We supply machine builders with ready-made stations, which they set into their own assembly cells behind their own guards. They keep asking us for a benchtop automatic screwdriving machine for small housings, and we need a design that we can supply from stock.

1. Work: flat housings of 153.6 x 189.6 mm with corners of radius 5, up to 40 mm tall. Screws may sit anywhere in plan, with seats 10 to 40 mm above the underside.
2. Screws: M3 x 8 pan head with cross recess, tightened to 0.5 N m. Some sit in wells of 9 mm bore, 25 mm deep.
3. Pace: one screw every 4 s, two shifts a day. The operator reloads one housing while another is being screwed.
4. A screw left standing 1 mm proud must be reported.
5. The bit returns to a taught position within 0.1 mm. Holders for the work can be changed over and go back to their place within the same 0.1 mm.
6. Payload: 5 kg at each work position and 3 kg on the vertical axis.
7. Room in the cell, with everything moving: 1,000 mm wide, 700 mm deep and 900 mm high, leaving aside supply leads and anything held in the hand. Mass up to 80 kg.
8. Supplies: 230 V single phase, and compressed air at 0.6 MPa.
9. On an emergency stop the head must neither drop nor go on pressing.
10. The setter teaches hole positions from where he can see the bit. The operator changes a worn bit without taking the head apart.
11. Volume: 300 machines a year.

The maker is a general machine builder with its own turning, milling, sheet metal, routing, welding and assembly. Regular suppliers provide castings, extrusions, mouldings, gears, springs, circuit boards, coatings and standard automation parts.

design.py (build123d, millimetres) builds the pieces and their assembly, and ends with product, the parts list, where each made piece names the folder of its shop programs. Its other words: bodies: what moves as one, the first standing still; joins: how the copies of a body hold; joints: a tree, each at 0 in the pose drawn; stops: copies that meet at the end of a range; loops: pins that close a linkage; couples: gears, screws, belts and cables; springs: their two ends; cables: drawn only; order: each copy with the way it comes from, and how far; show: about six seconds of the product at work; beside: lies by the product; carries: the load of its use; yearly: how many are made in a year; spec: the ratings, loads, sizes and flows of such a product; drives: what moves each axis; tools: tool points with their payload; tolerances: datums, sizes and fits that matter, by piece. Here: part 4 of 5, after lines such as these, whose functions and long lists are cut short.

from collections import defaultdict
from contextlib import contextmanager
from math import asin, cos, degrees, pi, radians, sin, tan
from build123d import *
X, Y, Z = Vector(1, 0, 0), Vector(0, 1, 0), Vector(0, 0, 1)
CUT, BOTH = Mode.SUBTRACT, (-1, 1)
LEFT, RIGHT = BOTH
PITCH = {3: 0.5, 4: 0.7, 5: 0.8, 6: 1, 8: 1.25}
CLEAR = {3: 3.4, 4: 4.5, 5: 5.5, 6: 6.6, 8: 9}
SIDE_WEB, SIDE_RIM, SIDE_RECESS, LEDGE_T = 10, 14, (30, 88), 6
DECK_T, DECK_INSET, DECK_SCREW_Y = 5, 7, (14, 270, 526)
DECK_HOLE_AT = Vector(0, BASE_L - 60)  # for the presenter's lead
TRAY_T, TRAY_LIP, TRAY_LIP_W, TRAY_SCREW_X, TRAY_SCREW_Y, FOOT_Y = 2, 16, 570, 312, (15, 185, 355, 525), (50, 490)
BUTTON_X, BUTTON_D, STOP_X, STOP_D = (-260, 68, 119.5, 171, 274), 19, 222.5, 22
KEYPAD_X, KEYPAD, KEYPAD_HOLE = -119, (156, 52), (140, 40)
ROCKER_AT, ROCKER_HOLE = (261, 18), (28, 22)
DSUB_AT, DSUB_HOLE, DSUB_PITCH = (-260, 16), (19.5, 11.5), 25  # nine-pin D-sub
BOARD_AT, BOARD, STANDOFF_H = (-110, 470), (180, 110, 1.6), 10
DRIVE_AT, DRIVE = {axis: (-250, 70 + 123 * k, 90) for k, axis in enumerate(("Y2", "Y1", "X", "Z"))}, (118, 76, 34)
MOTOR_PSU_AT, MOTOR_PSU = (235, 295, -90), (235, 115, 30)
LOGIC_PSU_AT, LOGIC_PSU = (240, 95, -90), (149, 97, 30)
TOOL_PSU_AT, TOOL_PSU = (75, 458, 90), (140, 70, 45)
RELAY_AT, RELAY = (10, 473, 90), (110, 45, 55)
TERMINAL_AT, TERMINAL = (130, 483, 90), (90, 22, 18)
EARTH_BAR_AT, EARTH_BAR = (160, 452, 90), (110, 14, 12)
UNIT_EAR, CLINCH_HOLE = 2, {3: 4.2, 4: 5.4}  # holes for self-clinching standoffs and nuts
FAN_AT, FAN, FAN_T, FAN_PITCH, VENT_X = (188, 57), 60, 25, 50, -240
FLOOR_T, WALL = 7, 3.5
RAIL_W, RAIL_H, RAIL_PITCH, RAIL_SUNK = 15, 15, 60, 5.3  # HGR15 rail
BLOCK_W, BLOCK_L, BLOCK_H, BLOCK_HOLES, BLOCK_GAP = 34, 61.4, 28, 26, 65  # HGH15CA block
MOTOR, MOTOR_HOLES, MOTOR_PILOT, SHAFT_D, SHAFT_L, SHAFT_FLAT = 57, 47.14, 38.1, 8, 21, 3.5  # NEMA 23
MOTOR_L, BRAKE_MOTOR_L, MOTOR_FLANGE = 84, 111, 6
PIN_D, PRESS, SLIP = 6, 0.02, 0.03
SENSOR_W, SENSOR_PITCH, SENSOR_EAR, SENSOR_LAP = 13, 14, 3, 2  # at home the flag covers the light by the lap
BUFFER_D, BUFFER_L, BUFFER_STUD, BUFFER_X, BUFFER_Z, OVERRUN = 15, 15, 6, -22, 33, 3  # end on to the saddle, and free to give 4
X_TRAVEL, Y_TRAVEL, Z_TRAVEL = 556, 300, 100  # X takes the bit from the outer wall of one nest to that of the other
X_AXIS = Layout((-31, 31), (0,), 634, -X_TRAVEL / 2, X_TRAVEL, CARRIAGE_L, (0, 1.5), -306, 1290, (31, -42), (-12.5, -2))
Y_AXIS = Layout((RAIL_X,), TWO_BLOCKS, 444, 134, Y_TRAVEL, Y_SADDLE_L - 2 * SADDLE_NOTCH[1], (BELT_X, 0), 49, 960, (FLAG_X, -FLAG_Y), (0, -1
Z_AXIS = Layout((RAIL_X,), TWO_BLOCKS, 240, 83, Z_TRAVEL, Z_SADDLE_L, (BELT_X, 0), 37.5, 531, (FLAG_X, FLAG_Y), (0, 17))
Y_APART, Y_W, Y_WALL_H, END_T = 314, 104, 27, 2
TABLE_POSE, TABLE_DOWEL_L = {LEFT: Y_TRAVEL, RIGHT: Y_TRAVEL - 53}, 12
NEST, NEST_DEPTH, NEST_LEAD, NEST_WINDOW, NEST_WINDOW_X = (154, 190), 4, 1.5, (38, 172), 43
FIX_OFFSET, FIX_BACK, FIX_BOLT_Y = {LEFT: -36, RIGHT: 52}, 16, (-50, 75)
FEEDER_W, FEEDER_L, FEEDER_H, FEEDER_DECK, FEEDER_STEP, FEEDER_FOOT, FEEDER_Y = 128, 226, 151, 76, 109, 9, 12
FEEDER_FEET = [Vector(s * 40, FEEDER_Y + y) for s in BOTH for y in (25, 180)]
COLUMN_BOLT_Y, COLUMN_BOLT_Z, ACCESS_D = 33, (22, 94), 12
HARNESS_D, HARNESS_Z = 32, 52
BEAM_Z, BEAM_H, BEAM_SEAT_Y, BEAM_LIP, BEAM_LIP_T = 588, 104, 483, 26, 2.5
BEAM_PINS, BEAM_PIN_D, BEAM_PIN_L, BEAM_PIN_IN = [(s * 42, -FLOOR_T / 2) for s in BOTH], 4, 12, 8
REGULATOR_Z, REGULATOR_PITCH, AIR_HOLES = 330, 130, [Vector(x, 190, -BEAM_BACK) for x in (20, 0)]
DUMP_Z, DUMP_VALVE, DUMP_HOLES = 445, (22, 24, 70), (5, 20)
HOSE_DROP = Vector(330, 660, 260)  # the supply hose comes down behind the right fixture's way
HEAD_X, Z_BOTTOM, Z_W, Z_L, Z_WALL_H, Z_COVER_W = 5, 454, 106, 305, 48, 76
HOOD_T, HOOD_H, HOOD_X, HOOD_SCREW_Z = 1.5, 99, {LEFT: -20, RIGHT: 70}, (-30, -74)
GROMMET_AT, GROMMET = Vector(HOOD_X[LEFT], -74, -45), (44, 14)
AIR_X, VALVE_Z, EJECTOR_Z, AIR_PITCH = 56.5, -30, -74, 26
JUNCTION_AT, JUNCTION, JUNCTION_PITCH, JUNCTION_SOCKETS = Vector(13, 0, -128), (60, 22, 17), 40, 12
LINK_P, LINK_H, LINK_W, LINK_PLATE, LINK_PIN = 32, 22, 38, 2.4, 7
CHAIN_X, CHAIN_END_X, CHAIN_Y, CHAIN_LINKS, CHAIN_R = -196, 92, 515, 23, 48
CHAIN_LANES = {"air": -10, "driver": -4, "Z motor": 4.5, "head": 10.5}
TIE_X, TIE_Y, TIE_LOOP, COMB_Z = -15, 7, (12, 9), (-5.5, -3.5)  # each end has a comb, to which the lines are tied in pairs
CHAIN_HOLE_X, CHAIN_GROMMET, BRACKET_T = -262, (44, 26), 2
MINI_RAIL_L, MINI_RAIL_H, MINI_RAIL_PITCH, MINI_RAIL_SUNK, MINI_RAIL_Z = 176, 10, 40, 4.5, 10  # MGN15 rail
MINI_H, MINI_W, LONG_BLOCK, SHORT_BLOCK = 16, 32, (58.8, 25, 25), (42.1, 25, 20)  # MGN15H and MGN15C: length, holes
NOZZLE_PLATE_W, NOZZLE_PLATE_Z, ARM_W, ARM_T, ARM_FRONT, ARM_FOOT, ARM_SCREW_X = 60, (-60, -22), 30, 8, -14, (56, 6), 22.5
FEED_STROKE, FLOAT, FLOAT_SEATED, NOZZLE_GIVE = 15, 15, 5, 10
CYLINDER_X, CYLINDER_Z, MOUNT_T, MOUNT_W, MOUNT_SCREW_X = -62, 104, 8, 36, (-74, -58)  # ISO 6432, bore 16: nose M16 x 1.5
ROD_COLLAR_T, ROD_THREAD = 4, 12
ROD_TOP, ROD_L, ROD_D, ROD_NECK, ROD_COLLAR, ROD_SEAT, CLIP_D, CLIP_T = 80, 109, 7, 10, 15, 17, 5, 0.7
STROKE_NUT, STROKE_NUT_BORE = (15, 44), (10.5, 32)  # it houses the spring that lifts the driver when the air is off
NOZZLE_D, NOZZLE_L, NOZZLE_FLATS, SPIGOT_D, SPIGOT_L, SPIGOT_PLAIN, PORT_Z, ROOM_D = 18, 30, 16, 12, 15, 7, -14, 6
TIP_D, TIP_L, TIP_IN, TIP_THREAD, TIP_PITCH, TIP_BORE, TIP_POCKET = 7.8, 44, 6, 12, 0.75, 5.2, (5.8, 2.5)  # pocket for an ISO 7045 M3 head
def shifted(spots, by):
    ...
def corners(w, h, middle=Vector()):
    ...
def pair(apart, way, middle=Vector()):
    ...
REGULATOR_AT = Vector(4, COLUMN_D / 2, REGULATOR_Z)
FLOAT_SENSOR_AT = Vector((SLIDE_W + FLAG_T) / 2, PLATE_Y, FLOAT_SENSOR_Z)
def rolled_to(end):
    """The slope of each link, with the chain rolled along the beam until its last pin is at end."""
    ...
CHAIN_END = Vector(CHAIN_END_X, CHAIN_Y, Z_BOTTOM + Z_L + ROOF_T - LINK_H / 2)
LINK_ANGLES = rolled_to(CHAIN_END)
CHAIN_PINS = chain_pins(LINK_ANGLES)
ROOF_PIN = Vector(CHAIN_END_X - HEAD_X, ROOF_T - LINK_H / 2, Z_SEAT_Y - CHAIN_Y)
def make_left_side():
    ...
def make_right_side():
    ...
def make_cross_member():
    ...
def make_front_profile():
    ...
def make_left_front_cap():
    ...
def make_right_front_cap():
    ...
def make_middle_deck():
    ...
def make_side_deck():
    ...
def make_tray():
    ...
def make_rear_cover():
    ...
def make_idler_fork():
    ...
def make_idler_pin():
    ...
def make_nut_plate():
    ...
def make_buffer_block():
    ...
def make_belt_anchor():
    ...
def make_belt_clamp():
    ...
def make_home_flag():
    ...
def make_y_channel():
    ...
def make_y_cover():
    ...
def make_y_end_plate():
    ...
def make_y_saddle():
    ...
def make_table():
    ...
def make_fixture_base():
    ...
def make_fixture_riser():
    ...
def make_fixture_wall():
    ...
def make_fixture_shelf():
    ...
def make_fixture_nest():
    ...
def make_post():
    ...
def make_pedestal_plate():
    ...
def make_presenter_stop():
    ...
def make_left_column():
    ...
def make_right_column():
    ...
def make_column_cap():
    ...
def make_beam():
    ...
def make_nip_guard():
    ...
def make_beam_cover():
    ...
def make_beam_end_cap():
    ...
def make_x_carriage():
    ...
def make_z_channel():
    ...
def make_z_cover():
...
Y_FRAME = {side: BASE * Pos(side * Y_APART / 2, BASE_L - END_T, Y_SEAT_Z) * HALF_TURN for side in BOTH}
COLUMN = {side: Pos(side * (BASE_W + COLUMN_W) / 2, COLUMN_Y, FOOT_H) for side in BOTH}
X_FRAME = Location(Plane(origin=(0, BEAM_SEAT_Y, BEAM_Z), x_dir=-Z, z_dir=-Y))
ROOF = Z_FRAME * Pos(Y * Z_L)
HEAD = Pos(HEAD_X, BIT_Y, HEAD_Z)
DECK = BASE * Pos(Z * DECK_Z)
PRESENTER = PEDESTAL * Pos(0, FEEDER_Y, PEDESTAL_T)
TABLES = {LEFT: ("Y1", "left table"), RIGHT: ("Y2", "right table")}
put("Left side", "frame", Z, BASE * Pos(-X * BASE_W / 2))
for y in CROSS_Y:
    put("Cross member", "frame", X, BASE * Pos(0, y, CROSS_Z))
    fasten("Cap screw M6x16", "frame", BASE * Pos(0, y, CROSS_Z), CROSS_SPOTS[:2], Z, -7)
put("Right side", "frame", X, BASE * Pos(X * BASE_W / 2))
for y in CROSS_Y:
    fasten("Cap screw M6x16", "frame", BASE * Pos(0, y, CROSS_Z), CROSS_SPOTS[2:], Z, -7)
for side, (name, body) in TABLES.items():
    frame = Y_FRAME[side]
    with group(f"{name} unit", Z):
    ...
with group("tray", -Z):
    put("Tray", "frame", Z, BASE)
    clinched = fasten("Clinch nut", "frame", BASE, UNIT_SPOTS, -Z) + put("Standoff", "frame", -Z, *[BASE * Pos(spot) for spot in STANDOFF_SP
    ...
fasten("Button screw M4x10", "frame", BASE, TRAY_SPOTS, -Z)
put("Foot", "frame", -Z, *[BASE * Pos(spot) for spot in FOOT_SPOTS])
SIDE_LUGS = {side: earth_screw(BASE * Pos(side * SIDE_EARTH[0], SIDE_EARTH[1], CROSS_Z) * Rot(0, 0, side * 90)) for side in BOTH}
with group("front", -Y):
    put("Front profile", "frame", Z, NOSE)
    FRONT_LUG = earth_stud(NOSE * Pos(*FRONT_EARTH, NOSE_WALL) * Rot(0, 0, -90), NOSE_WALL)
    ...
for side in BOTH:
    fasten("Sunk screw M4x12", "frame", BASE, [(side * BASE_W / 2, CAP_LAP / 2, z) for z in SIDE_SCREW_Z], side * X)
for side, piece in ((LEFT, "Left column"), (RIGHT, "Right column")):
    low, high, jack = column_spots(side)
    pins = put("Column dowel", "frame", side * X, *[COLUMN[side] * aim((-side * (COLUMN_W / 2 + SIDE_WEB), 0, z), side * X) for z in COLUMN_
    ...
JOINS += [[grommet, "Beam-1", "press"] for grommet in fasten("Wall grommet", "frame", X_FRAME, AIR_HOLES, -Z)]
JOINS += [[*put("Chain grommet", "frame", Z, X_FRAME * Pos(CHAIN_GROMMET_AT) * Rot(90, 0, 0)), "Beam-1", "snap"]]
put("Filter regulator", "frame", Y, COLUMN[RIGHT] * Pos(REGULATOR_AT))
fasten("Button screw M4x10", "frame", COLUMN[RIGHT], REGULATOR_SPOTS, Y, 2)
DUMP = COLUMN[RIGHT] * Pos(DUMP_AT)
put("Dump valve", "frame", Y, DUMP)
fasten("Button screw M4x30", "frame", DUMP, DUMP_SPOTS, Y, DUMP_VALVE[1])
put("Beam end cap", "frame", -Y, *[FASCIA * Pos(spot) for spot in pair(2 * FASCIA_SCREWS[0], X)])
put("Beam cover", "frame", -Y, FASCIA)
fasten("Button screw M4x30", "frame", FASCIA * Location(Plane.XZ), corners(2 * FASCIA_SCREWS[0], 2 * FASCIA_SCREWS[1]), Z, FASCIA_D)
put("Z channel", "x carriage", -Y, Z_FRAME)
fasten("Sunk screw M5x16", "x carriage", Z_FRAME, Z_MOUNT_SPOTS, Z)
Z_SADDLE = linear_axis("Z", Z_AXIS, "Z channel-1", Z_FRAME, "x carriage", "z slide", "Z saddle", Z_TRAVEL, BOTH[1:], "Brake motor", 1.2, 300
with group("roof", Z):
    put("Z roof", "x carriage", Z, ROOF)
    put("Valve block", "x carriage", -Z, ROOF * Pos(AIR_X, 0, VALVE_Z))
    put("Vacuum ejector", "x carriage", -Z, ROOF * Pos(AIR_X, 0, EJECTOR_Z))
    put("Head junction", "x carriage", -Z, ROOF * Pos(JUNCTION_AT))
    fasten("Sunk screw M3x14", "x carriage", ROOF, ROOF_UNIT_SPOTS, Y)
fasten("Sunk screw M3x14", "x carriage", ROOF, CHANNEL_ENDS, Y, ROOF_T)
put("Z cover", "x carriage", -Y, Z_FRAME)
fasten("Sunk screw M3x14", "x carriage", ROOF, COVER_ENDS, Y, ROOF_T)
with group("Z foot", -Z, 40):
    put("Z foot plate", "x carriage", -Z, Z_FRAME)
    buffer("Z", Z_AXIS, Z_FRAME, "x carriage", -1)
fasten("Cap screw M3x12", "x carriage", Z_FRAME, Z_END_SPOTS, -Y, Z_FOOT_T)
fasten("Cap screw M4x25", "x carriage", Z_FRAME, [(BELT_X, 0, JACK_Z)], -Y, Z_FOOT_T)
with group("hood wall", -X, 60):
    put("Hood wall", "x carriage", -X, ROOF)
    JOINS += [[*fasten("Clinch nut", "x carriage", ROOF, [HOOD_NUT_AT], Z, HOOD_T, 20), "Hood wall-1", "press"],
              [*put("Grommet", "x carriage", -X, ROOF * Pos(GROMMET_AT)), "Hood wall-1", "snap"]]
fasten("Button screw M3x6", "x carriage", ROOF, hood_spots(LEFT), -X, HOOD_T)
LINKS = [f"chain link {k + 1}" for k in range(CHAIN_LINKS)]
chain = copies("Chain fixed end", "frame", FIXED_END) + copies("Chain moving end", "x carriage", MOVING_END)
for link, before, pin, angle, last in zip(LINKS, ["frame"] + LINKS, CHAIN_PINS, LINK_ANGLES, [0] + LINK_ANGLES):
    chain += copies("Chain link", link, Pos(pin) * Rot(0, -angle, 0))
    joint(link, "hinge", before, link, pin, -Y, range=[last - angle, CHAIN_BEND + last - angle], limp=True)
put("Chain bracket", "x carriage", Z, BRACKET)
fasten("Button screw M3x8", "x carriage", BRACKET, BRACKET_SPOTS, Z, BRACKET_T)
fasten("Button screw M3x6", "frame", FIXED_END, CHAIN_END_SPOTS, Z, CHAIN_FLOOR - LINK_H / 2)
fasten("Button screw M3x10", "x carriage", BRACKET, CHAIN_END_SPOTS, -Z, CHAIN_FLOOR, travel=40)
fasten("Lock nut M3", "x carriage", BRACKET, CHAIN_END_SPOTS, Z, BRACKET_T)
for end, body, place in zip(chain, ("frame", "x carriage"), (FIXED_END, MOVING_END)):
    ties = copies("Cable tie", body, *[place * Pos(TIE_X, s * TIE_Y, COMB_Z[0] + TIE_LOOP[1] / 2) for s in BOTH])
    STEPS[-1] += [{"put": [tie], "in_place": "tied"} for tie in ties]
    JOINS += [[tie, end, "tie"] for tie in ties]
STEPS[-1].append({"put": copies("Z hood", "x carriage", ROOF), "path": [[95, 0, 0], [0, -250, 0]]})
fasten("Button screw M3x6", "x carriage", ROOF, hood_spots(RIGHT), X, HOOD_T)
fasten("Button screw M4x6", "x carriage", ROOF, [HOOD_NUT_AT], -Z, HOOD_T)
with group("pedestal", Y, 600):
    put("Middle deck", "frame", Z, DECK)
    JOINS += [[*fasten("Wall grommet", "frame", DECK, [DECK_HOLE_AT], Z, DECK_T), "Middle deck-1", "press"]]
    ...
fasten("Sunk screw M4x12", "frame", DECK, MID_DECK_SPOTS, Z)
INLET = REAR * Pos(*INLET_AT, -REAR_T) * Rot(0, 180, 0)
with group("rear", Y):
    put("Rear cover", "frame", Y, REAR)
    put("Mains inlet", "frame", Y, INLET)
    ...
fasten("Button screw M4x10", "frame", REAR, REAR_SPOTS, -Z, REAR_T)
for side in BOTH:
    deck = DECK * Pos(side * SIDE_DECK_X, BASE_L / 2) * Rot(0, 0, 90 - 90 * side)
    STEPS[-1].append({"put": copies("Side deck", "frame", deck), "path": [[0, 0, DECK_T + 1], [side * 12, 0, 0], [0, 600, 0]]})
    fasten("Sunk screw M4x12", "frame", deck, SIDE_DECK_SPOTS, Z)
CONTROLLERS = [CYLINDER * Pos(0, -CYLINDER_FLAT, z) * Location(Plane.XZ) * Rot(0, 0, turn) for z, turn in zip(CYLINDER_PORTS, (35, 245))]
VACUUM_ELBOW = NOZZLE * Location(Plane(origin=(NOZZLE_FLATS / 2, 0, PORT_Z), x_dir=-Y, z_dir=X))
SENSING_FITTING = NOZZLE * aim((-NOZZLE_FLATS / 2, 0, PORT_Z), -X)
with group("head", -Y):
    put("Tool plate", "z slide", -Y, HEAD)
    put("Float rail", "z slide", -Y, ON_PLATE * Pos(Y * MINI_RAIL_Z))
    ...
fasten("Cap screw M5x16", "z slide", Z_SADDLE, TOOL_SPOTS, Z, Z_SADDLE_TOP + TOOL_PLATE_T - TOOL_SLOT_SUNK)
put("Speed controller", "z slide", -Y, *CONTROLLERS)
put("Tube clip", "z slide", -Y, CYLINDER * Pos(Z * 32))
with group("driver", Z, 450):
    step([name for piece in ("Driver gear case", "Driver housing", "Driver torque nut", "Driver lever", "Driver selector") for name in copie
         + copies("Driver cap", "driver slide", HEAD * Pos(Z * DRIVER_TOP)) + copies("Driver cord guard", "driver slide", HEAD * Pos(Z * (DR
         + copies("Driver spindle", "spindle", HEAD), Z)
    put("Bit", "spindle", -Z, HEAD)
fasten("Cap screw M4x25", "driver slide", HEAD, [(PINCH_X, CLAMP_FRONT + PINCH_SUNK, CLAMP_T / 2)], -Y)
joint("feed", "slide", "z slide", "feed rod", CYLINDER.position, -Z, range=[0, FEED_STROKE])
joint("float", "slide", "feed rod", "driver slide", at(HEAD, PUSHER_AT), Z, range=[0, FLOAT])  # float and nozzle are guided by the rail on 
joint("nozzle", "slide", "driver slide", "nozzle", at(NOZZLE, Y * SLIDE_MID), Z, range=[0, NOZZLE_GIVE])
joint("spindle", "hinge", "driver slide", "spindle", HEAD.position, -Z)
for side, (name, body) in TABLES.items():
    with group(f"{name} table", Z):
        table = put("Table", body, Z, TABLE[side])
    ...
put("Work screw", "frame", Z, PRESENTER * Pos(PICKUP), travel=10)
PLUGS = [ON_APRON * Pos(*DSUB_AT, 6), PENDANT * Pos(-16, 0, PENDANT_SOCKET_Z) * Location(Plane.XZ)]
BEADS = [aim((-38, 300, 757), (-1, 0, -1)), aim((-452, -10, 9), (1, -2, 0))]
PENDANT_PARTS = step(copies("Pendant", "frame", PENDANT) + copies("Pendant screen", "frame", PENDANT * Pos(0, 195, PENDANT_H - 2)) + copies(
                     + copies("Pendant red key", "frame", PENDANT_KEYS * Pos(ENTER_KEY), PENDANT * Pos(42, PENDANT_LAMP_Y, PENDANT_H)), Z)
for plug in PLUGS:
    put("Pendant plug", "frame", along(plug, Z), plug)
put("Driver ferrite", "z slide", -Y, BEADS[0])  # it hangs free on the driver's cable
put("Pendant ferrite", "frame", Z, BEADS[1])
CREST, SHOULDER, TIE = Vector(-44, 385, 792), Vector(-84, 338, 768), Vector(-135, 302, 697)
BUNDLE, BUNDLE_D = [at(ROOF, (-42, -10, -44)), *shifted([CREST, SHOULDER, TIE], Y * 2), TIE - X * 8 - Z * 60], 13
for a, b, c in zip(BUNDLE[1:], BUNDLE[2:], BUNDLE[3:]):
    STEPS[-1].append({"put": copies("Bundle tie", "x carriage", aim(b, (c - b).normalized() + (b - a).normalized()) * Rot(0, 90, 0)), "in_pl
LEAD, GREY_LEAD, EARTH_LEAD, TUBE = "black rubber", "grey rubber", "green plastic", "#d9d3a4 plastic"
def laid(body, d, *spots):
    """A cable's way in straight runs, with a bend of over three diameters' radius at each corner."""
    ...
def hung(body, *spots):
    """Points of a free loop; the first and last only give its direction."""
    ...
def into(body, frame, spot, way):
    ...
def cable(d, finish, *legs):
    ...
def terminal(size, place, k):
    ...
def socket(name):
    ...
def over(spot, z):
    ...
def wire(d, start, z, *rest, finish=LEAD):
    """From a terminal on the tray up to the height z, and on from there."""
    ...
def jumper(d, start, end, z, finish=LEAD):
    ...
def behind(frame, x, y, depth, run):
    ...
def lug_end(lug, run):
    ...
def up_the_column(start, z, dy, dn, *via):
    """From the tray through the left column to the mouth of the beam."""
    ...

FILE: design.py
def through_the_chain(d, lane, *before):
    """Up through the beam's grommet, where the lines stand staggered, and along one lane of the chain."""
    dy, dx = CHAIN_LANES[lane], 4 * (-1) ** list(CHAIN_LANES).index(lane)
    rise = Vector(CHAIN_HOLE_X + dx, CHAIN_Y + 0.75 * dy, Vector(before[-1]).Z)
    marks = laid("frame", d, *before, rise, over(rise, CHAIN_PINS[0].Z), CHAIN_PINS[0] + Vector(TIE_X, dy))
    return marks + [[link, plain((a + b) / 2 + Y * dy), plain((b - a).normalized())] for link, a, b in zip(LINKS, CHAIN_PINS, CHAIN_PINS[1:])]


def in_hood(d, *spots):
    return laid("x carriage", d, *[at(ROOF, spot) for spot in spots])


def from_chain(lane, x):
    """In the roof's frame: from the chain's last pin into the hood, as far as x."""
    start = ROOF_PIN - Z * CHAIN_LANES[lane]
    return start, Vector(x, start.Y, start.Z)


def from_junction(k, y):
    """In the roof's frame: from a socket of the head junction down to y."""
    start = JUNCTION_AT + Vector(JUNCTION_SOCKETS * k, -JUNCTION[1] - 1)
    return start, Vector(start.X, y, start.Z)


def out_of_hood(z, x):
    """In the roof's frame: through the grommet, and up behind the Z channel."""
    return (x, GROMMET_AT.Y, z), (x, -10, z)


# Mains and supplies
mains, relay, earth = ([terminal(size, place, k) for k in range(-n, n + 1)] for size, place, n in ((TERMINAL, TERMINAL_AT, 2), (RELAY, RELAY_AT, 3), (EARTH_BAR, EARTH_BAR_AT, 3)))
cable(5, LEAD, laid("frame", 5, *behind(INLET, -6, 0, INLET_L, 30)[::-1], (316, 440, 43), (316, 75, 43), *behind(ON_APRON, ROCKER_AT[0] + 5.5, ROCKER_AT[1] + 5, ROCKER_L, 16)))
wire(5, mains[0], 62, (304, 440, 62), (304, 380, 43), (304, 82, 43), *behind(ON_APRON, ROCKER_AT[0] - 5.5, ROCKER_AT[1] + 5, ROCKER_L, 24))
for start, end, z in ((mains[1], terminal(LOGIC_PSU, LOGIC_PSU_AT, -3), 78), (mains[2], terminal(MOTOR_PSU, MOTOR_PSU_AT, -3), 70), (mains[4], terminal(TOOL_PSU, TOOL_PSU_AT, 3), 86)):
    jumper(5, start, end, z)
jumper(5, terminal(MOTOR_PSU, MOTOR_PSU_AT, 3), relay[0], 94, "red plastic")
jumper(4, terminal(TOOL_PSU, TOOL_PSU_AT, 1), relay[5] + X * 2, 92, "red plastic")
jumper(4, terminal(LOGIC_PSU, LOGIC_PSU_AT, 0), socket("supply"), 86, "red plastic")
jumper(3, socket("safety"), relay[6] - X * 2, 90)
jumper(3, socket("driver"), terminal(TOOL_PSU, TOOL_PSU_AT, -1), 81)
for k, (name, place) in enumerate(DRIVE_AT.items()):
    jumper(4, relay[1 + k], terminal(DRIVE, place, 3), 90 + 5 * (k % 2), "red plastic")
    jumper(3, socket(name), terminal(DRIVE, place, 2), 65, GREY_LEAD)

# Earth
cable(3, EARTH_LEAD, laid("frame", 3, *behind(INLET, -6, -8, INLET_L, 10)[::-1], *lug_end(TRAY_LUGS["inlet"], 10)))
cable(3, EARTH_LEAD, laid("frame", 3, *lug_end(TRAY_LUGS["rear"], 16)[::-1], *lug_end(REAR_LUG, 12)))
cable(3, EARTH_LEAD, laid("frame", 3, *lug_end(TRAY_LUGS["front"], 10)[::-1], (20, 70, 42), (20, 50, 42), *lug_end(FRONT_LUG, 26)))
wire(3, earth[6], 46, *lug_end(TRAY_LUGS["bar"], 30), finish=EARTH_LEAD)
for start, end, z in ((earth[2], terminal(LOGIC_PSU, LOGIC_PSU_AT, -2), 72), (earth[3], terminal(MOTOR_PSU, MOTOR_PSU_AT, -2), 84), (earth[5], terminal(TOOL_PSU, TOOL_PSU_AT, 2), 92)):
    jumper(3, start, end, z, EARTH_LEAD)
for start, side in zip(earth, BOTH):
    wire(3, start, 90, (start.X + side * 40, 400, 90), *lug_end(SIDE_LUGS[side], 40), finish=EARTH_LEAD)

# Panel, Y units, fan and presenter
wire(4, relay[6] + X * 2, 95, (STOP_X, 135, 90), *behind(ON_PANEL, STOP_X, 0, STOP_L, 12))
wire(2.5, relay[6] + Y * 3.5, 87, (245, 135, 84), (BUTTON_X[-1], 88, 80), *behind(ON_PANEL, BUTTON_X[-1], 0, BUTTON_L, 18))
for k, x in enumerate(BUTTON_X[:-1]):
    via = [(x, 88, 80)] if x < 100 else [(88 + 4 * k, 135, 70), (88 + 4 * k, 56 + 3 * k, 74)]
    wire(2.5, socket("buttons") + X * 2.5 * (k - 1), 60 + 3 * k, *via, *behind(ON_PANEL, x, 0, BUTTON_L, 20))
wire(4, socket("keypad"), 80, *behind(ON_PANEL, KEYPAD_X, 0, KEYPAD_L, 40))
wire(4, socket("pendant"), 60, (DSUB_AT[0], 72, 62), *behind(ON_APRON, *DSUB_AT, DSUB_L, 18))
for side, (name, _) in TABLES.items():
    plug = at(Y_FRAME[side], Y_AXIS.motor + Vector(0, -MOTOR / 2 - 7, 10 - MOTOR_L - FLOOR_T))
    wire(7, terminal(DRIVE, DRIVE_AT[name], 0), 80, (-195, 225 - 20 * side, 80), plug + Vector(0, 55, 4), plug)
    eye, hole = at(Y_FRAME[side], Y_AXIS.sensor + Vector(0, -3.5, 10)), at(Y_FRAME[side], Y_AXIS.lead)
    wire(2.5, socket(f"{name} home"), 84, (-60, hole.Y + 4 * side, 100), over(hole, 100), over(hole, eye.Z), eye)
fan = at(REAR, (FAN_AT[0] - FAN / 2, FAN_AT[1] + 18, FAN_T / 2))
wire(2.5, socket("fan"), fan.Z, (-20, fan.Y, fan.Z), fan)
back = at(PRESENTER, (0, FEEDER_L, 30))
down = at(DECK, DECK_HOLE_AT)
wire(4, socket("presenter"), 76, (-70, down.Y, 108), over(down, 108), over(down, back.Z), back)

# Up the left column to the X axis and the dump valve, and through the drag chain to the motor hood
plug = at(X_FRAME, X_AXIS.motor + Vector(0, -MOTOR / 2 - 7, 10 - MOTOR_L - FLOOR_T))
cable(7, LEAD, laid("frame", 7, *up_the_column(terminal(DRIVE, DRIVE_AT["X"], 0), 80, -4, 7), (215, CHAIN_Y + 4, BEAM_Z - 3), plug - X * 22, plug))
eye, hole = at(X_FRAME, X_AXIS.sensor + Vector(-SENSOR_W / 2, 2, 11)), at(X_FRAME, X_AXIS.lead)
cable(2.5, LEAD, laid("frame", 2.5, *up_the_column(socket("X home"), 73, 3, -5), (-310, CHAIN_Y + 3, BEAM_Z + 9), (hole.X, CHAIN_Y + 3, hole.Z), (hole.X, eye.Y, hole.Z + 1), eye))
plug, hole = at(DUMP, (5, DUMP_VALVE[1] + 4, 8)), at(X_FRAME, AIR_HOLES[1])
cable(3, LEAD, laid("frame", 3, *up_the_column(socket("air"), 71, -10.5, 1), (-315, CHAIN_Y - 10.5, BEAM_Z + 3), (-285, CHAIN_Y - 18, hole.Z), (hole.X, CHAIN_Y - 18, hole.Z),
                    (hole.X, plug.Y + 20, hole.Z), over(plug + Y * 20, hole.Z), plug + Y * 20, plug))
plug = Z_AXIS.motor + Vector(15, -Z_L - MOTOR / 2 - 4, 10 - BRAKE_MOTOR_L - FLOOR_T)
cable(7, LEAD, through_the_chain(7, "Z motor", *up_the_column(terminal(DRIVE, DRIVE_AT["Z"], 0), None, CHAIN_LANES["Z motor"], 7)),
      in_hood(7, *from_chain("Z motor", 47), (56, plug.Y, plug.Z), plug))
trunk = JUNCTION_AT + Vector(JUNCTION[0] / 2 - 3, -JUNCTION[1] / 2 - 3)
cable(5, LEAD, through_the_chain(5, "head", *up_the_column(socket("head"), 70, CHAIN_LANES["head"], 0)), in_hood(5, *from_chain("head", 65), trunk + X * 9, trunk))

# From the head junction to vacuum switch, valves, brake and Z home switch
under = -AIR_UNIT[2] - 4
for k, y, z in ((2, -71, EJECTOR_Z), (1, -78, VALVE_Z)):
    cable(2.5, LEAD, in_hood(2.5, *from_junction(k, y), (AIR_X, y, z), (AIR_X, under, z)))
cable(2.5, LEAD, in_hood(2.5, *from_junction(0, -78), (JUNCTION_AT.X, -78, plug.Z), (JUNCTION_AT.X, plug.Y - 3, plug.Z)))
eye, hole = Z_AXIS.sensor + Vector(0, 3.5 - Z_L, 10), Z_AXIS.lead - Y * Z_L
cable(2.5, LEAD, in_hood(2.5, *from_junction(-1, -86), (hole.X, -86, -45), hole - Z * 20, hole + Z * 10, eye))

# Air from the regulator
inlet = at(COLUMN[RIGHT], REGULATOR_AT + Vector(-12.5, 20))
outlet, (low, high) = inlet + Vector(12.5, 0, 42), [at(DUMP, spot) for spot in pair(DUMP_VALVE[2] + 10, Z, Y * DUMP_VALVE[1] / 2)]
hole = at(X_FRAME, AIR_HOLES[0])
cable(6, TUBE, into("frame", HERE, outlet, Z), into("frame", HERE, low, Z))
cable(6, TUBE, through_the_chain(6, "air", high, over(high, hole.Z - 22), (240, hole.Y + 40, hole.Z - 22), hole + Y * 40, (hole.X, CHAIN_Y + CHAIN_LANES["air"], hole.Z)),
      in_hood(6, *from_chain("air", 48), (62.5, -84, -104), (62.5, -84, VALVE_Z + 10), (62.5, under, VALVE_Z + 10)))
cable(4, TUBE, in_hood(4, (62.5, under, VALVE_Z - 10), (62.5, -74, VALVE_Z - 10), (62.5, -74, EJECTOR_Z - 10), (62.5, under, EJECTOR_Z - 10)))
cable(6, TUBE, laid("frame", 6, inlet, inlet - X * 21, HOSE_DROP, over(HOSE_DROP, 3), over(HOSE_DROP, 3) + Y * 30))

# Loops from the hood to the head. They stand free by their own stiffness; their points ride with carriage and slide


def loop(d, finish, inside, dx, dy, spots, end, *before):
    shift = Vector(dx, dy)
    top = Vector(inside[-1][1])
    cable(d, finish, *before, inside, hung("x carriage", top, CREST + shift, SHOULDER + shift, TIE + shift), hung("z slide", SHOULDER + shift, TIE + shift, *spots, end[0][1]), end)


def from_unit(z, lane):
    return in_hood(4, (50.5, under, z), (50.5, GROMMET_AT.Y - 1, z), (10, GROMMET_AT.Y, lane), *out_of_hood(lane, -42))


loop(4, TUBE, from_unit(VALVE_Z + 10, -36), 4, 3, [(-122, 304, 673), (-100, 305, 668), (-74, 305, 678)], into("z slide", CONTROLLERS[1], (ELBOW_REACH, 0, ELBOW_AXIS), -X))
loop(4, TUBE, from_unit(VALVE_Z - 10, -41), 0, 6, [(-118, 307, 650), (-90, 307.5, 636), (-66, 307.5, 636), (-47, 307.5, 636), (-27, 296, 648), (-20, 272, 662), (-22, 256, 646), (-26, 274, 632), (-31, 298, 632)],
     into("z slide", CONTROLLERS[0], (ELBOW_REACH, 0, ELBOW_AXIS), -X))
loop(4, TUBE, from_unit(EJECTOR_Z + 10, -46), -4, 0, [(-160, 300, 616), (-159, 300, 564), (-125, 296, 509), (-68, 282, 448), (-24, 256, 422), (10, 246, 423)], into("nozzle", VACUUM_ELBOW, (ELBOW_REACH, 0, ELBOW_AXIS), -X))
loop(4, TUBE, from_unit(EJECTOR_Z - 10, -51), 0, -2, [(-140, 298, 616), (-122, 298, 526), (-83, 296, 474), (-45, 291, 434)], into("nozzle", SENSING_FITTING, Z * ELBOW_REACH, -Z))
cable(BUNDLE_D, "black plastic", hung("x carriage", *BUNDLE))  # no cable, but the spiral wrap round the bundle
eye = at(HEAD, FLOAT_SENSOR_AT + Vector(0, -10, 3.5))
loop(2.5, LEAD, in_hood(2.5, *from_junction(-2, -82), (4, -82, -70), (4, GROMMET_AT.Y, -31), *out_of_hood(-31, -42)), 0, 2,
     [(-115, 325, 640), (-75, 337.5, 640), (-30, 337, 640), (15, 335, 636), (31, 332, 615)], into("z slide", HERE, eye, -Z))
guard = Z * (DRIVER_TOP + DRIVER_CAP_H + CORD_GUARD_L)
cable(6, GREY_LEAD, through_the_chain(6, "driver", *up_the_column(relay[5] - X * 2, 98, CHAIN_LANES["driver"], -3)),
      in_hood(6, *from_chain("driver", 48), (48, -82, -98), (6, -76, -98), (6, GROMMET_AT.Y, -58), *out_of_hood(-58, -42)),
      hung("x carriage", at(ROOF, (-42, -10, -58)), (-38, 420, 798), (-64, 355, 792), (-102, 315, 764)),
      hung("z slide", (-64, 355, 792), (-102, 315, 764), (-107, 296, 739), (-82, 294, 728), at(BEADS[0], Z * 15)),
      into("z slide", BEADS[0], Z * 15, -Z), into("z slide", BEADS[0], -Z * 15, -Z), into("driver slide", HERE, (-10, 293, 782), X), into("driver slide", HEAD, guard, -Z))

# Pendant
cable(5, LEAD, into("frame", PLUGS[0], Z * PLUG_L, Z), hung("frame", at(PLUGS[0], Z * PLUG_L), (-275, -90, 12), (-340, -125, 3), (-415, -80, 4), at(BEADS[1], Z * 22)),
      into("frame", BEADS[1], Z * 22, -Z), into("frame", BEADS[1], -Z * 22, -Z), into("frame", PLUGS[1], Z * PLUG_L, -Z))


# ---------------------------------------------------------------- assembly and product


def placed(piece, shape):
    return [place * shape for place in PLACES[piece]]


if __name__ == "__main__":
    assembly = Compound(children=[
        *placed("Left side", make_left_side()),  # Left side
        *placed("Right side", make_right_side()),  # Right side
        *placed("Front profile", make_front_profile()),  # Front profile
        *placed("Y channel", make_y_channel()),  # Y channel
        *placed("Y cover", make_y_cover()),  # Y cover
        *placed("Left column", make_left_column()),  # Left column
        *placed("Right column", make_right_column()),  # Right column
        *placed("Beam", make_beam()),  # Beam
        *placed("Beam cover", make_beam_cover()),  # Beam cover
        *placed("Z channel", make_z_channel()),  # Z channel
        *placed("Z cover", make_z_cover()),  # Z cover
        *placed("Post", make_post()),  # Post
        *placed("Cross member", make_cross_member()),  # Cross member
        *placed("Left front cap", make_left_front_cap()),  # Left front cap
        *placed("Right front cap", make_right_front_cap()),  # Right front cap
        *placed("Buffer block", make_buffer_block()),  # Buffer block
        *placed("Nut plate", make_nut_plate()),  # Nut plate
        *placed("Nip guard", make_nip_guard()),  # Nip guard
        *placed("Idler fork", make_idler_fork()),  # Idler fork
        *placed("Belt anchor", make_belt_anchor()),  # Belt anchor
        *placed("Belt clamp", make_belt_clamp()),  # Belt clamp
        *placed("Y saddle", make_y_saddle()),  # Y saddle
        *placed("Table", make_table()),  # Table
        *placed("Pedestal plate", make_pedestal_plate()),  # Pedestal plate
        *placed("Presenter stop", make_presenter_stop()),  # Presenter stop
        *placed("Column cap", make_column_cap()),  # Column cap
        *placed("Beam end cap", make_beam_end_cap()),  # Beam end cap
        *placed("X carriage", make_x_carriage()),  # X carriage
        *placed("Z saddle", make_z_saddle()),  # Z saddle
        *placed("Z foot plate", make_z_foot_plate()),  # Z foot plate
        *placed("Z roof", make_z_roof()),  # Z roof
        *placed("Tool plate", make_tool_plate()),  # Tool plate
        *placed("Driver slide", make_driver_slide()),  # Driver slide
        *placed("Driver clamp", make_driver_clamp()),  # Driver clamp
        *placed("Nozzle slide", make_nozzle_slide()),  # Nozzle slide
        *placed("Nozzle arm", make_nozzle_arm()),  # Nozzle arm
        *placed("Cylinder mount", make_cylinder_mount()),  # Cylinder mount
        *placed("Push bracket", make_push_bracket()),  # Push bracket
        *placed("Middle deck", make_middle_deck()),  # Middle deck
        *placed("Side deck", make_side_deck()),  # Side deck
        *placed("Tray", make_tray()),  # Tray
        *placed("Rear cover", make_rear_cover()),  # Rear cover
        *placed("Z hood", make_z_hood()),  # Z hood
        *placed("Hood wall", make_hood_wall()),  # Hood wall
        *placed("Home flag", make_home_flag()),  # Home flag
        *placed("Y end plate", make_y_end_plate()),  # Y end plate
        *placed("Chain bracket", make_chain_bracket()),  # Chain bracket
        *placed("Float flag", make_float_flag()),  # Float flag
        *placed("Fixture base", make_fixture_base()),  # Fixture base
        *placed("Fixture riser", make_fixture_riser()),  # Fixture riser
        *placed("Fixture shelf", make_fixture_shelf()),  # Fixture shelf
        *placed("Fixture wall", make_fixture_wall()),  # Fixture wall
        *placed("Fixture nest", make_fixture_nest()),  # Fixture nest
        *placed("Spring rod", make_spring_rod()),  # Spring rod
        *placed("Stroke nut", make_stroke_nut()),  # Stroke nut
        *placed("Idler pin", make_idler_pin()),  # Idler pin
        *placed("Nozzle body", make_nozzle_body()),  # Nozzle body
        *placed("Nozzle tip", make_nozzle_tip()),  # Nozzle tip
        *placed("Guide bush", make_guide_bush()),  # Guide bush
        *placed("Float spring", make_float_spring()),  # Float spring
        *placed("Nozzle spring", make_nozzle_spring()),  # Nozzle spring
        *placed("Return spring", make_return_spring()),  # Return spring
        *placed("Controller board", make_controller_board()),  # Controller board
        *placed("Foot", make_foot()),  # Foot
        *placed("X rail", make_rail(X_AXIS.rail_l)),  # X rail
        *placed("Y rail", make_rail(Y_AXIS.rail_l)),  # Y rail
        *placed("Z rail", make_rail(Z_AXIS.rail_l)),  # Z rail
        *placed("Rail block", make_ball_block(BLOCK_W, BLOCK_H, RAIL_H, (BLOCK_L, BLOCK_HOLES, BLOCK_HOLES), 4, 5)),  # Rail block
        *placed("Motor", make_motor(MOTOR_L)),  # Motor
        *placed("Motor rotor", make_rotor()),  # Motor rotor
        *placed("Brake motor", make_motor(BRAKE_MOTOR_L)),  # Brake motor
        *placed("Brake motor rotor", make_rotor()),  # Brake motor rotor
        *placed("Drive pulley", make_pulley()),  # Drive pulley
        *placed("X belt", make_belt(X_AXIS)),  # X belt
        *placed("Y belt", make_belt(Y_AXIS)),  # Y belt
        *placed("Z belt", make_belt(Z_AXIS)),  # Z belt
        *placed("Idler", make_idler()),  # Idler
        *placed("Idler hub", make_idler_hub()),  # Idler hub
        *placed("Column dowel", make_dowel(PIN_D, 16)),  # Column dowel
        *placed("Beam dowel", make_dowel(BEAM_PIN_D, BEAM_PIN_L)),  # Beam dowel
        *placed("Table dowel", make_dowel(PIN_D, TABLE_DOWEL_L)),  # Table dowel
        *placed("Buffer", make_buffer()),  # Buffer
        *placed("Home switch", make_home_switch()),  # Home switch
        *placed("Hole plug", make_hole_plug()),  # Hole plug

        *placed("Grommet", make_grommet(GROMMET, HOOD_T)),  # Grommet
        *placed("Chain grommet", make_grommet(CHAIN_GROMMET, WALL)),  # Chain grommet
        *placed("Cable tie", make_cable_tie(*TIE_LOOP, 2.5)),  # Cable tie
        *placed("Bundle tie", make_cable_tie(BUNDLE_D, BUNDLE_D, 6)),  # Bundle tie
        *placed("Side grommet", make_cable_bush(HARNESS_D, SIDE_WEB + WALL)),  # Side grommet
        *placed("Column grommet", make_cable_bush(HARNESS_D, WALL)),  # Column grommet
        *placed("Lead grommet", make_cable_bush(CLEAR[8], FLOOR_T)),  # Lead grommet
        *placed("Wall grommet", make_cable_bush(ACCESS_D, DECK_T)),  # Wall grommet
        *placed("Toothed washer", make_ring(4.3, 8, 0.5)),  # Toothed washer
        *placed("Corner bracket", make_corner_bracket()),  # Corner bracket
        *placed("Slot nut", make_slot_nut()),  # Slot nut
        *placed("Chain link", make_chain_link()),  # Chain link
        *placed("Chain fixed end", make_chain_end(True)),  # Chain fixed end
        *placed("Chain moving end", make_chain_end(False)),  # Chain moving end
        *placed("Float rail", make_mini_rail()),  # Float rail
        *placed("Driver block", make_ball_block(MINI_W, MINI_H, MINI_RAIL_H, LONG_BLOCK, 3, 4)),  # Driver block
        *placed("Nozzle block", make_ball_block(MINI_W, MINI_H, MINI_RAIL_H, SHORT_BLOCK, 3, 4)),  # Nozzle block
        *placed("Float sensor", make_home_switch()),  # Float sensor
        *placed("Feed cylinder", make_cylinder()),  # Feed cylinder
        *placed("Feed cylinder rod", make_cylinder_rod()),  # Feed cylinder rod
        *placed("Rod cap", make_rod_cap()),  # Rod cap
        *placed("Speed controller", make_elbow(True)),  # Speed controller
        *placed("Vacuum elbow", make_elbow(False)),  # Vacuum elbow
        *placed("Sensing fitting", make_straight_fitting()),  # Sensing fitting
        *placed("Tube clip", make_tube_clip()),  # Tube clip
        *placed("Valve block", make_air_unit(2)),  # Valve block
        *placed("Vacuum ejector", make_air_unit(1)),  # Vacuum ejector
        *placed("Filter regulator", make_filter_regulator()),  # Filter regulator
        *placed("Dump valve", make_dump_valve()),  # Dump valve
        *placed("Head junction", make_head_junction()),  # Head junction
        *placed("Driver gear case", make_driver_gear_case()),  # Driver gear case
        *placed("Driver spindle", make_driver_spindle()),  # Driver spindle
        *placed("Driver housing", make_driver_housing()),  # Driver housing
        *placed("Driver torque nut", make_torque_nut()),  # Driver torque nut
        *placed("Driver lever", make_key(LEVER, 4)),  # Driver lever
        *placed("Driver selector", make_key(SELECTOR, 1.5)),  # Driver selector
        *placed("Driver cap", make_driver_cap()),  # Driver cap
        *placed("Driver cord guard", make_cord_guard()),  # Driver cord guard
        *placed("Bit", make_bit()),  # Bit
        *placed("Driver ferrite", make_ferrite(19, 28, 6)),  # Driver ferrite
        *placed("Presenter", make_presenter_case()),  # Presenter
        *placed("Presenter lid", make_presenter_lid()),  # Presenter lid
        *placed("Presenter escapement", make_presenter_escapement()),  # Presenter escapement
        *placed("Presenter sensor", make_presenter_eye()),  # Presenter sensor
        *placed("Presenter counter", make_presenter_counter()),  # Presenter counter
        *placed("Work screw", make_pan_screw()),  # Work screw
        *placed("Push button", make_push_button()),  # Push button
        *placed("Button nut", make_nut(BUTTON_D, 22, 3)),  # Button nut
        *placed("Stop button", make_stop_button()),  # Stop button
        *placed("Stop button nut", make_nut(STOP_D, 26, 4)),  # Stop button nut
        *placed("Keypad", make_keypad_bezel()),  # Keypad
        *placed("Keypad foil", make_pad((138.6, 45.6), 5, 0.6)),  # Keypad foil
        *placed("Keypad screen", make_pad((35, 19), 0.5, 0.3)),  # Keypad screen
        *placed("Keypad key", make_pad((13, 10), 2, 0.8)),  # Keypad key
        *placed("Keypad run key", make_pad((14, 11), 2, 0.8)),  # Keypad run key
        *placed("Mains switch", make_rocker_body()),  # Mains switch
        *placed("Mains switch rocker", make_rocker()),  # Mains switch rocker
        *placed("Pendant socket", make_dsub_socket()),  # Pendant socket
        *placed("Jack post", make_standoff(5, 5)),  # Jack post
        *placed("Pendant plug", make_dsub_plug()),  # Pendant plug
        *placed("Pendant", make_pendant()),  # Pendant
        *placed("Pendant screen", make_pad((116, 64), 1, 0.6)),  # Pendant screen
        *placed("Pendant keys", make_pendant_keys()),  # Pendant keys
        *placed("Pendant red key", make_pad(PENDANT_KEY, 1.5, 2)),  # Pendant red key
        *placed("Pendant ferrite", make_ferrite(18, 42, 5)),  # Pendant ferrite
        *placed("Stepper drive", make_tray_unit(DRIVE, 8)),  # Stepper drive
        *placed("Motor supply", make_tray_unit(MOTOR_PSU, 12)),  # Motor supply
        *placed("Logic supply", make_tray_unit(LOGIC_PSU, 10)),  # Logic supply
        *placed("Driver supply", make_tray_unit(TOOL_PSU, 6)),  # Driver supply
        *placed("Safety relay", make_tray_unit(RELAY, 0)),  # Safety relay
        *placed("Terminal block", make_tray_unit(TERMINAL, 0)),  # Terminal block
        *placed("Earth bar", make_tray_unit(EARTH_BAR, 0)),  # Earth bar
        *placed("Earth lug", make_earth_lug()),  # Earth lug
        *placed("Standoff", make_ring(3, CLINCH_HOLE[3], TRAY_T + STANDOFF_H)),  # Standoff
        *placed("Clinch nut", make_clinch_nut()),  # Clinch nut
        *placed("Lock nut M3", make_lock_nut(3)),  # Lock nut M3
        *placed("Lock nut M4", make_lock_nut(4)),  # Lock nut M4
        *placed("Fixture bolt", make_cap_screw(5, 18)),  # Fixture bolt
        *placed("Fixture washer", make_ring(5.3, 10, 1)),  # Fixture washer
        *placed("Mains inlet", make_mains_inlet()),  # Mains inlet
        *placed("Fan", make_fan()),  # Fan
        *placed("Cylinder nut", make_nut(16, 24, 8)),  # Cylinder nut
        *placed("Rod nut", make_nut(6, 10, 3)),  # Rod nut
        *placed("Nozzle nut", make_nut(SPIGOT_D, 18, 6)),  # Nozzle nut
        *placed("Tip nut", make_nut(8, 13, 4)),  # Tip nut
        *placed("E-clip", make_e_clip()),  # E-clip
        *placed("Shoulder screw", make_shoulder_screw()),  # Shoulder screw
        *placed("Set screw", make_set_screw()),  # Set screw
        *placed("Earth screw", make_button_screw(4, 10)),  # Earth screw
        *placed("Button screw M3x6", make_button_screw(3, 6)),  # Button screw M3x6
        *placed("Button screw M3x8", make_button_screw(3, 8)),  # Button screw M3x8
        *placed("Button screw M3x10", make_button_screw(3, 10)),  # Button screw M3x10
        *placed("Button screw M3x25", make_button_screw(3, 25)),  # Button screw M3x25
        *placed("Button screw M4x6", make_button_screw(4, 6)),  # Button screw M4x6
        *placed("Button screw M4x10", make_button_screw(4, 10)),  # Button screw M4x10
        *placed("Button screw M4x16", make_button_screw(4, 16)),  # Button screw M4x16
        *placed("Button screw M4x30", make_button_screw(4, 30)),  # Button screw M4x30
        *placed("Button screw M4x35", make_button_screw(4, 35)),  # Button screw M4x35
        *placed("Button screw M5x10", make_button_screw(5, 10)),  # Button screw M5x10
        *placed("Cap screw M3x8", make_cap_screw(3, 8)),  # Cap screw M3x8
        *placed("Cap screw M3x12", make_cap_screw(3, 12)),  # Cap screw M3x12
        *placed("Cap screw M4x10", make_cap_screw(4, 10)),  # Cap screw M4x10
        *placed("Cap screw M4x12", make_cap_screw(4, 12)),  # Cap screw M4x12
        *placed("Cap screw M4x16", make_cap_screw(4, 16)),  # Cap screw M4x16
        *placed("Cap screw M4x25", make_cap_screw(4, 25)),  # Cap screw M4x25
        *placed("Cap screw M4x30", make_cap_screw(4, 30)),  # Cap screw M4x30
        *placed("Cap screw M5x16", make_cap_screw(5, 16)),  # Cap screw M5x16
        *placed("Cap screw M6x16", make_cap_screw(6, 16)),  # Cap screw M6x16
        *placed("Cap screw M8x20", make_cap_screw(8, 20)),  # Cap screw M8x20
        *placed("Sunk screw M3x8", make_sunk_screw(3, 8)),  # Sunk screw M3x8
        *placed("Sunk screw M3x14", make_sunk_screw(3, 14)),  # Sunk screw M3x14
        *placed("Sunk screw M4x12", make_sunk_screw(4, 12)),  # Sunk screw M4x12
        *placed("Sunk screw M4x16", make_sunk_screw(4, 16)),  # Sunk screw M4x16
        *placed("Sunk screw M4x20", make_sunk_screw(4, 20)),  # Sunk screw M4x20
        *placed("Sunk screw M5x16", make_sunk_screw(5, 16)),  # Sunk screw M5x16
        *placed("Sunk screw M8x25", make_sunk_screw(8, 25)),  # Sunk screw M8x25
    ])


def made(names, material, finish, **more):
    return {name: {"folder": name.lower().replace(" ", "_"), "material": material, "finish": finish, **more} for name in names}


def bought(name, finish, grams, **more):
    return {"bought": name, "finish": finish, "grams": grams, **more}


def threads(d, spots, run, male=False, pitch=None):
    return [{"male": male, "d": d, "pitch": pitch or PITCH[d], "from": plain(Vector(spot)), "to": plain(Vector(spot) + run)} for spot in spots]


def stud(d, length, pitch=None):
    return threads(d, [Vector()], Z * length, True, pitch)


PROFILE, PLATE = "aluminium 6063-T6", "aluminium 6061-T6"
SILVER, STAINLESS, BLACK = "silver anodised aluminium", "stainless steel", "black plastic"
STEPPER = "closed-loop stepper motor NEMA 23, 1.5 N m, 36 V 4 A, with 1000-line encoder"
BRAKE_STEPPER = "closed-loop stepper motor NEMA 23, 1.2 N m, 36 V 4 A, with 1000-line encoder and power-off brake 2 N m"
SCREWDRIVER = "inline electric screwdriver: geared motor 30 V 55 W, 1000 rpm, clutch to 1.6 N m"
AIR_CYLINDER = "double-acting air cylinder, bore 16, stroke 50, with through rod, 5 bar"
TOOTHED_IDLER = "toothed idler pulley HTD 3M, 20 teeth, for a 15 mm belt, with two sealed ball bearings and their spacer, bore 6"
DRAG_CHAIN = "drag chain 18 x 28, pitch 32, radius 48, with end brackets and tie combs"
FEEDER = "screw presenter for robots, M2 to M6, 24 V 15 W"
OPERATOR_PANEL = "snap-in keypad with display, RS232, 24 V"
ROCKER_SWITCH = "snap-in rocker switch KCD4, two poles, 250 V 16 A"
TEACH_PENDANT = "teach pendant, RS232, 24 V"
SCREW_STANDARDS = {"Cap": "ISO4762", "Sunk": "ISO10642", "Button": "ISO7380"}
AXES = {"X": X_AXIS, "Y": Y_AXIS, "Z": Z_AXIS}

PIECES = {
    **made(["Left side", "Right side", "Front profile", "Y channel", "Y cover", "Left column", "Right column", "Beam", "Beam cover", "Z channel", "Z cover",
            "Post"], PROFILE, SILVER),
    **made(["Cross member", "Left front cap", "Right front cap", "Buffer block", "Nut plate", "Nip guard", "Idler fork", "Belt anchor", "Belt clamp", "Y saddle", "Table", "Pedestal plate",
            "Presenter stop", "Column cap", "Beam end cap", "X carriage", "Z saddle", "Z foot plate", "Z roof", "Tool plate", "Driver slide",
            "Driver clamp", "Nozzle slide", "Nozzle arm", "Cylinder mount", "Push bracket"], PLATE, SILVER),
    **made(["Middle deck", "Side deck"], "aluminium 5052-H32", "aluminium"),
    **made(["Tray"], "galvanised steel DX51D", "zinc steel"),
    **made(["Rear cover", "Z hood", "Hood wall"], "steel DC01", "light grey paint"),
    **made(["Home flag", "Y end plate", "Chain bracket", "Float flag"], "stainless steel 304", STAINLESS),
    **made(["Fixture base", "Fixture riser", "Fixture shelf", "Fixture wall", "Fixture nest"], "phenolic laminate", "#8a2c1a plastic"),
    **made(["Spring rod"], "stainless steel 303", STAINLESS, threads=threads(6, [Vector()], -Z * ROD_THREAD)),
    **made(["Stroke nut"], "stainless steel 303", STAINLESS, threads=threads(6, [Z * STROKE_NUT_BORE[1]], Z * (STROKE_NUT[1] - STROKE_NUT_BORE[1]))),
    **made(["Idler pin"], "stainless steel 303", STAINLESS),
    **made(["Nozzle body"], "stainless steel 303", STAINLESS, threads=threads(8, [-Z * NOZZLE_L], Z * (TIP_IN + 2), pitch=TIP_PITCH)),
    **made(["Nozzle tip"], "stainless steel 303", STAINLESS, threads=stud(8, -TIP_THREAD, TIP_PITCH)),
    **made(["Guide bush"], "phosphor bronze", "bronze"),
    **made(["Float spring", "Nozzle spring", "Return spring"], "spring steel", "steel"),
    **made(["Controller board"], "FR4", "green plastic"),
    "Foot": bought("rubber machine foot 32 x 20, stud M8", "black rubber", 28, threads=stud(8, 12)),
    **{f"{name} rail": bought(f"profile rail HGR15, {axis.rail_l} long", "steel", round(1.45 * axis.rail_l)) for name, axis in AXES.items()},
    "Rail block": bought("linear guide block HGH15CA with wipers", "steel", 180, threads=threads(4, corners(BLOCK_HOLES, BLOCK_HOLES, Z * BLOCK_H), -Z * 5)),
    "Motor": bought(STEPPER, "black paint", 760),
    "Motor rotor": bought(STEPPER, "steel", 260),
    "Brake motor": bought(BRAKE_STEPPER, "black paint", 1080),
    "Brake motor rotor": bought(BRAKE_STEPPER, "steel", 260),
    "Drive pulley": bought("timing pulley HTD 3M, 20 teeth, for a 15 mm belt, bore 8", "aluminium", 12, threads=threads(4, [(SHAFT_D / 2, 0, sum(HUB_Z) / 2)], X * (HUB_D - SHAFT_D) / 2)),
    **{f"{name} belt": bought(f"endless timing belt HTD 3M, 3 mm pitch, 15 wide, {axis.belt_l} long, polyurethane with steel cords", "black rubber", round(0.036 * axis.belt_l), material="rubber")
       for name, axis in AXES.items()},
    "Idler": bought(TOOTHED_IDLER, "aluminium", 11),
    "Idler hub": bought(TOOTHED_IDLER, "steel", 4),
    "Column dowel": {"bought": "ISO2338 6x16"},
    "Beam dowel": {"bought": "ISO2338 4x12"},
    "Table dowel": {"bought": "ISO2338 6x12"},
    "Buffer": bought("polyurethane buffer 15 x 15, 90 Shore A, stud M4", "#c98a1c plastic", 6, threads=stud(4, -BUFFER_STUD)),
    "Home switch": bought("slotted photoelectric home switch 24 V NPN", BLACK, 6),
    "Hole plug": bought("blanking plug for a 12 mm hole", BLACK, 0.5, material="TPE"),
    "Grommet": bought("oval cable grommet for a slot 44 x 14", "grey rubber", 3, material="rubber"),
    "Chain grommet": bought("oval cable grommet for a slot 44 x 26", "black rubber", 4, material="rubber"),
    "Cable tie": bought("cable tie 2.5 x 100", BLACK, 0.2, material="PA6"),
    "Bundle tie": bought("cable tie 2.5 x 140", BLACK, 0.3, material="PA6"),
    "Side grommet": bought("long push-in cable grommet for a 32 mm hole", "black rubber", 3, material="TPE"),
    "Column grommet": bought("push-in cable grommet for a 32 mm hole", "black rubber", 1, material="TPE"),
    "Lead grommet": bought("push-in cable grommet for a 9 mm hole", "black rubber", 0.4, material="TPE"),
    "Wall grommet": bought("push-in cable grommet for a 12 mm hole", "black rubber", 0.4, material="TPE"),
    "Toothed washer": bought("toothed lock washer for M4", "zinc steel", 0.1),
    "Corner bracket": bought("die-cast corner bracket for 30 x 30 profile", "zinc", 20),
    "Slot nut": bought("slot nut M5 for slot 8", "zinc steel", 6, threads=threads(5, [Y * 0.8], Y * 6.8)),
    "Chain link": bought(DRAG_CHAIN, BLACK, 5),
    "Chain fixed end": bought(DRAG_CHAIN, BLACK, 5),
    "Chain moving end": bought(DRAG_CHAIN, BLACK, 5),
    "Float rail": bought("miniature profile rail MGN15, 176 long", "steel", 185),
    "Driver block": bought("linear guide block MGN15H", "steel", 92, threads=threads(3, corners(*LONG_BLOCK[1:], Z * MINI_H), -Z * 4)),
    "Nozzle block": bought("linear guide block MGN15C", "steel", 59, threads=threads(3, corners(*SHORT_BLOCK[1:], Z * MINI_H), -Z * 4)),
    "Float sensor": bought("slotted photoelectric switch 24 V NPN", BLACK, 6),
    "Feed cylinder": bought(AIR_CYLINDER, STAINLESS, 95, threads=stud(16, -CYLINDER_NOSE, 1.5) + threads(5, [(0, -CYLINDER_FLAT, z) for z in CYLINDER_PORTS], Y * 5)),
    "Feed cylinder rod": bought(AIR_CYLINDER, "chrome", 60, threads=threads(6, [Z * (ROD_TOP - 10 - CYLINDER_Z)], Z * 16, True) + threads(6, [Z * TAIL_ROD_TOP], -Z * TAIL_THREAD, True)),
    "Rod cap": bought("push-on thread cap for M6", "black rubber", 0.4, material="TPE"),
    "Speed controller": bought("elbow speed controller M5, 4 mm tube", "#23263a plastic", 8, threads=stud(5, -3.5)),
    "Vacuum elbow": bought("push-in elbow M5, 4 mm tube", "chrome", 6, threads=stud(5, -3.5)),
    "Sensing fitting": bought("push-in fitting M5, 4 mm tube", "chrome", 5, threads=stud(5, -3.5)),
    "Tube clip": bought("clip-on tube holder for a 16 mm cylinder", "#2c3566 plastic", 4),
    "Valve block": bought("manifold with two solenoid valves 5/2, 24 V 1 W", "light grey plastic", 130, threads=threads(3, pair(AIR_PITCH, Z), -Y * 8)),
    "Vacuum ejector": bought("vacuum ejector with suction filter and vacuum switch 24 V", "light grey plastic", 95, threads=threads(3, pair(AIR_PITCH, Z), -Y * 8)),
    "Filter regulator": bought("miniature air filter regulator with gauge and bracket, 0.7 MPa", "light grey plastic", 140),
    "Dump valve": bought("solenoid dump valve 3/2, 24 V 2 W, venting without current, with silencer and pressure switch", "light grey plastic", 110),
    "Head junction": bought("junction box with five keyed M8 sockets and a ten-pin trunk socket, 24 V 2 A", BLACK, 40, threads=threads(3, pair(JUNCTION_PITCH, X), -Y * 8)),
    "Driver gear case": bought(SCREWDRIVER, "aluminium", 150),
    "Driver spindle": bought(SCREWDRIVER, "blackened steel", 60),
    "Driver housing": bought(SCREWDRIVER, "#f24a1e plastic", 380),
    "Driver torque nut": bought(SCREWDRIVER, BLACK, 20),
    "Driver lever": bought(SCREWDRIVER, BLACK, 8),
    "Driver selector": bought(SCREWDRIVER, "#5aa7e6 plastic", 2),
    "Driver cap": bought(SCREWDRIVER, BLACK, 4),
    "Driver cord guard": bought(SCREWDRIVER, "grey plastic", 6),
    "Bit": bought("cross-recess bit PH1, 5 mm round shank, 120 long, hardened", "steel", 15),
    "Driver ferrite": bought("ferrite bead for a 6 mm cable", "grey plastic", 20),
    "Presenter": bought(FEEDER, "#e9e7de paint", 2900, threads=threads(4, shifted(FEEDER_FEET, -Y * FEEDER_Y), Z * 9)),
    "Presenter lid": bought(FEEDER, "#6f7472 plastic", 30),
    "Presenter escapement": bought(FEEDER, "steel", 220),
    "Presenter sensor": bought(FEEDER, BLACK, 5),
    "Presenter counter": bought(FEEDER, "#3d5590 plastic", 10),
    "Work screw": bought("pan head screw for the workpiece", "zinc steel", 0.8, prop=True),
    "Push button": bought("metal push button 19 mm, 24 V", STAINLESS, 18, threads=stud(BUTTON_D, -20, 1)),
    "Button nut": bought("panel nut M19 x 1", STAINLESS, 3, threads=threads(BUTTON_D, [Vector()], Z * 3, pitch=1)),
    "Stop button": bought("emergency stop button 22 mm, two NC contacts, 24 V", "#d4202c plastic", 40, threads=stud(STOP_D, -20, 1)),
    "Stop button nut": bought("panel nut M22 x 1", BLACK, 2, threads=threads(STOP_D, [Vector()], Z * 4, pitch=1)),
    "Keypad": bought(OPERATOR_PANEL, "#a9774a paint", 120),
    "Keypad foil": bought(OPERATOR_PANEL, "#23262f plastic", 4),
    "Keypad screen": bought(OPERATOR_PANEL, "#5d7470 plastic", 0.4),
    "Keypad key": bought(OPERATOR_PANEL, "#5d93d6 plastic", 0.2),
    "Keypad run key": bought(OPERATOR_PANEL, "#4a9468 plastic", 0.2),
    "Mains switch": bought(ROCKER_SWITCH, BLACK, 12),
    "Mains switch rocker": bought(ROCKER_SWITCH, "#c8180f plastic", 2),
    "Pendant socket": bought("D-sub socket, 9 pins", "steel", 7),
    "Jack post": bought("D-sub jack post M3", "steel", 1, threads=stud(3, -5) + threads(3, [Z * 5], -Z * 4)),
    "Pendant plug": bought("moulded D-sub plug, 9 pins, with thumb screws", BLACK, 22, threads=threads(3, pair(DSUB_PITCH, X), -Z * 3.5, True)),
    "Pendant": bought(TEACH_PENDANT, BLACK, 430, threads=threads(3, pair(DSUB_PITCH, X, (-16, 0, PENDANT_SOCKET_Z)), Y * 5)),
    "Pendant screen": bought(TEACH_PENDANT, "#6a6c6c plastic", 30),
    "Pendant keys": bought(TEACH_PENDANT, "#4f86c0 plastic", 10),
    "Pendant red key": bought(TEACH_PENDANT, "#c23a3a plastic", 0.3),
    "Pendant ferrite": bought("ferrite bead for a 5 mm cable", BLACK, 25),
    "Stepper drive": bought("closed-loop stepper drive 24-50 V 6 A", "black paint", 280),
    "Motor supply": bought("enclosed power supply 230 V to 36 V 400 W", "aluminium", 800),
    "Logic supply": bought("enclosed power supply 230 V to 24 V 100 W", "aluminium", 340),
    "Driver supply": bought("screwdriver power supply 230 V to 30 V 60 W with start and torque signals", BLACK, 450),
    "Safety relay": bought("safety relay 24 V, two channels, contacts 16 A: three instant, one delayed by 0.3 s, and a signal contact", "yellow plastic", 240),
    "Terminal block": bought("covered mains terminal block 250 V 15 A", "grey plastic", 45),
    "Earth bar": bought("brass earth bar, seven ways", "brass", 70),
    "Earth lug": bought("earth ring terminal M4", "brass", 1),
    "Standoff": {"bought": "STANDOFF M3x12"},
    "Clinch nut": {"bought": "CLINCH M4"},
    "Lock nut M3": {"bought": "ISO10511 M3"},
    "Lock nut M4": {"bought": "ISO10511 M4"},
    "Fixture bolt": {"bought": "ISO4762 M5x18"},
    "Fixture washer": {"bought": "ISO7089 M5"},
    "Mains inlet": bought("IEC C14 mains inlet with filter and fuse, 250 V 6 A", BLACK, 70),
    "Fan": bought("fan 60 x 25, 24 V 2 W", BLACK, 55),
    "Cylinder nut": {"bought": "ISO4035 M16x1.5"},
    "Rod nut": {"bought": "ISO4035 M6"},
    "Nozzle nut": {"bought": "ISO4035 M12x1"},
    "Tip nut": {"bought": "ISO4035 M8x0.75"},
    "E-clip": {"bought": "DIN6799 5"},
    "Shoulder screw": bought("shoulder screw 5 x 60, M4", "steel", 11, threads=threads(4, [Z * NOZZLE_PLATE_Z[0]], -Z * 8, True)),
    "Set screw": {"bought": "ISO4026 M4x5"},
    "Earth screw": {"bought": "ISO7380 M4x10"},
    **{name: {"bought": f"{SCREW_STANDARDS[name.split()[0]]} {name.split()[-1]}"} for name in PLACES if " screw M" in name},
}


def chain_pose(x):
    """The carriage at x, with the drag chain rolled along the beam to meet it."""
    turns = [new - old for new, old in zip(rolled_to(CHAIN_END + X * x), LINK_ANGLES)]
    return {"X": x, **{link: round(b - a, 3) for link, a, b in zip(LINKS, [0] + turns, turns)}}


def traverse(start, end, table, there, back):
    """X from start to end, half a link at a time, while one table goes from there to back."""
    count = round(abs(end - start) / LINK_P * 2)
    return [{"move": {**chain_pose(start + (end - start) * k / count), table: there + (back - there) * k / count}, "seconds": 0.04, "steady": True} for k in range(1, count + 1)]


def screw_cycle(table, x, y, turns):
    """Picks a screw from the presenter, drives it over one fixture, and returns."""
    return [{"move": {"Z": -14, "spindle": 360 * (turns - 4)}, "seconds": 0.25}, {"move": {"Z": 0}, "seconds": 0.2}, *traverse(0, x, table, 0, y),
            {"move": {"Z": -55}, "seconds": 0.4}, {"move": {"feed": FEED_STROKE, "nozzle": 2, "float": 5, "spindle": 360 * turns}, "seconds": 0.6},
            {"move": {"Z": 0, "feed": 0, "nozzle": 0, "float": 0}, "seconds": 0.4}, *traverse(x, 0, table, y, 0)]


# Z has its whole stroke beside the presenter, with the table drawn back.
next(one for one in JOINTS if one["name"] == "Z")["after"] = {**chain_pose(-192), "Y1": -Y_TRAVEL}
OUTER_ROW = {side: side * (Y_APART / 2 + NEST[0] / 2 - 5) + FIX_OFFSET[side] - HEAD_X for side in BOTH}
SHOW = screw_cycle("Y1", OUTER_ROW[LEFT], -180, 5) + screw_cycle("Y2", OUTER_ROW[RIGHT], -130, 10)
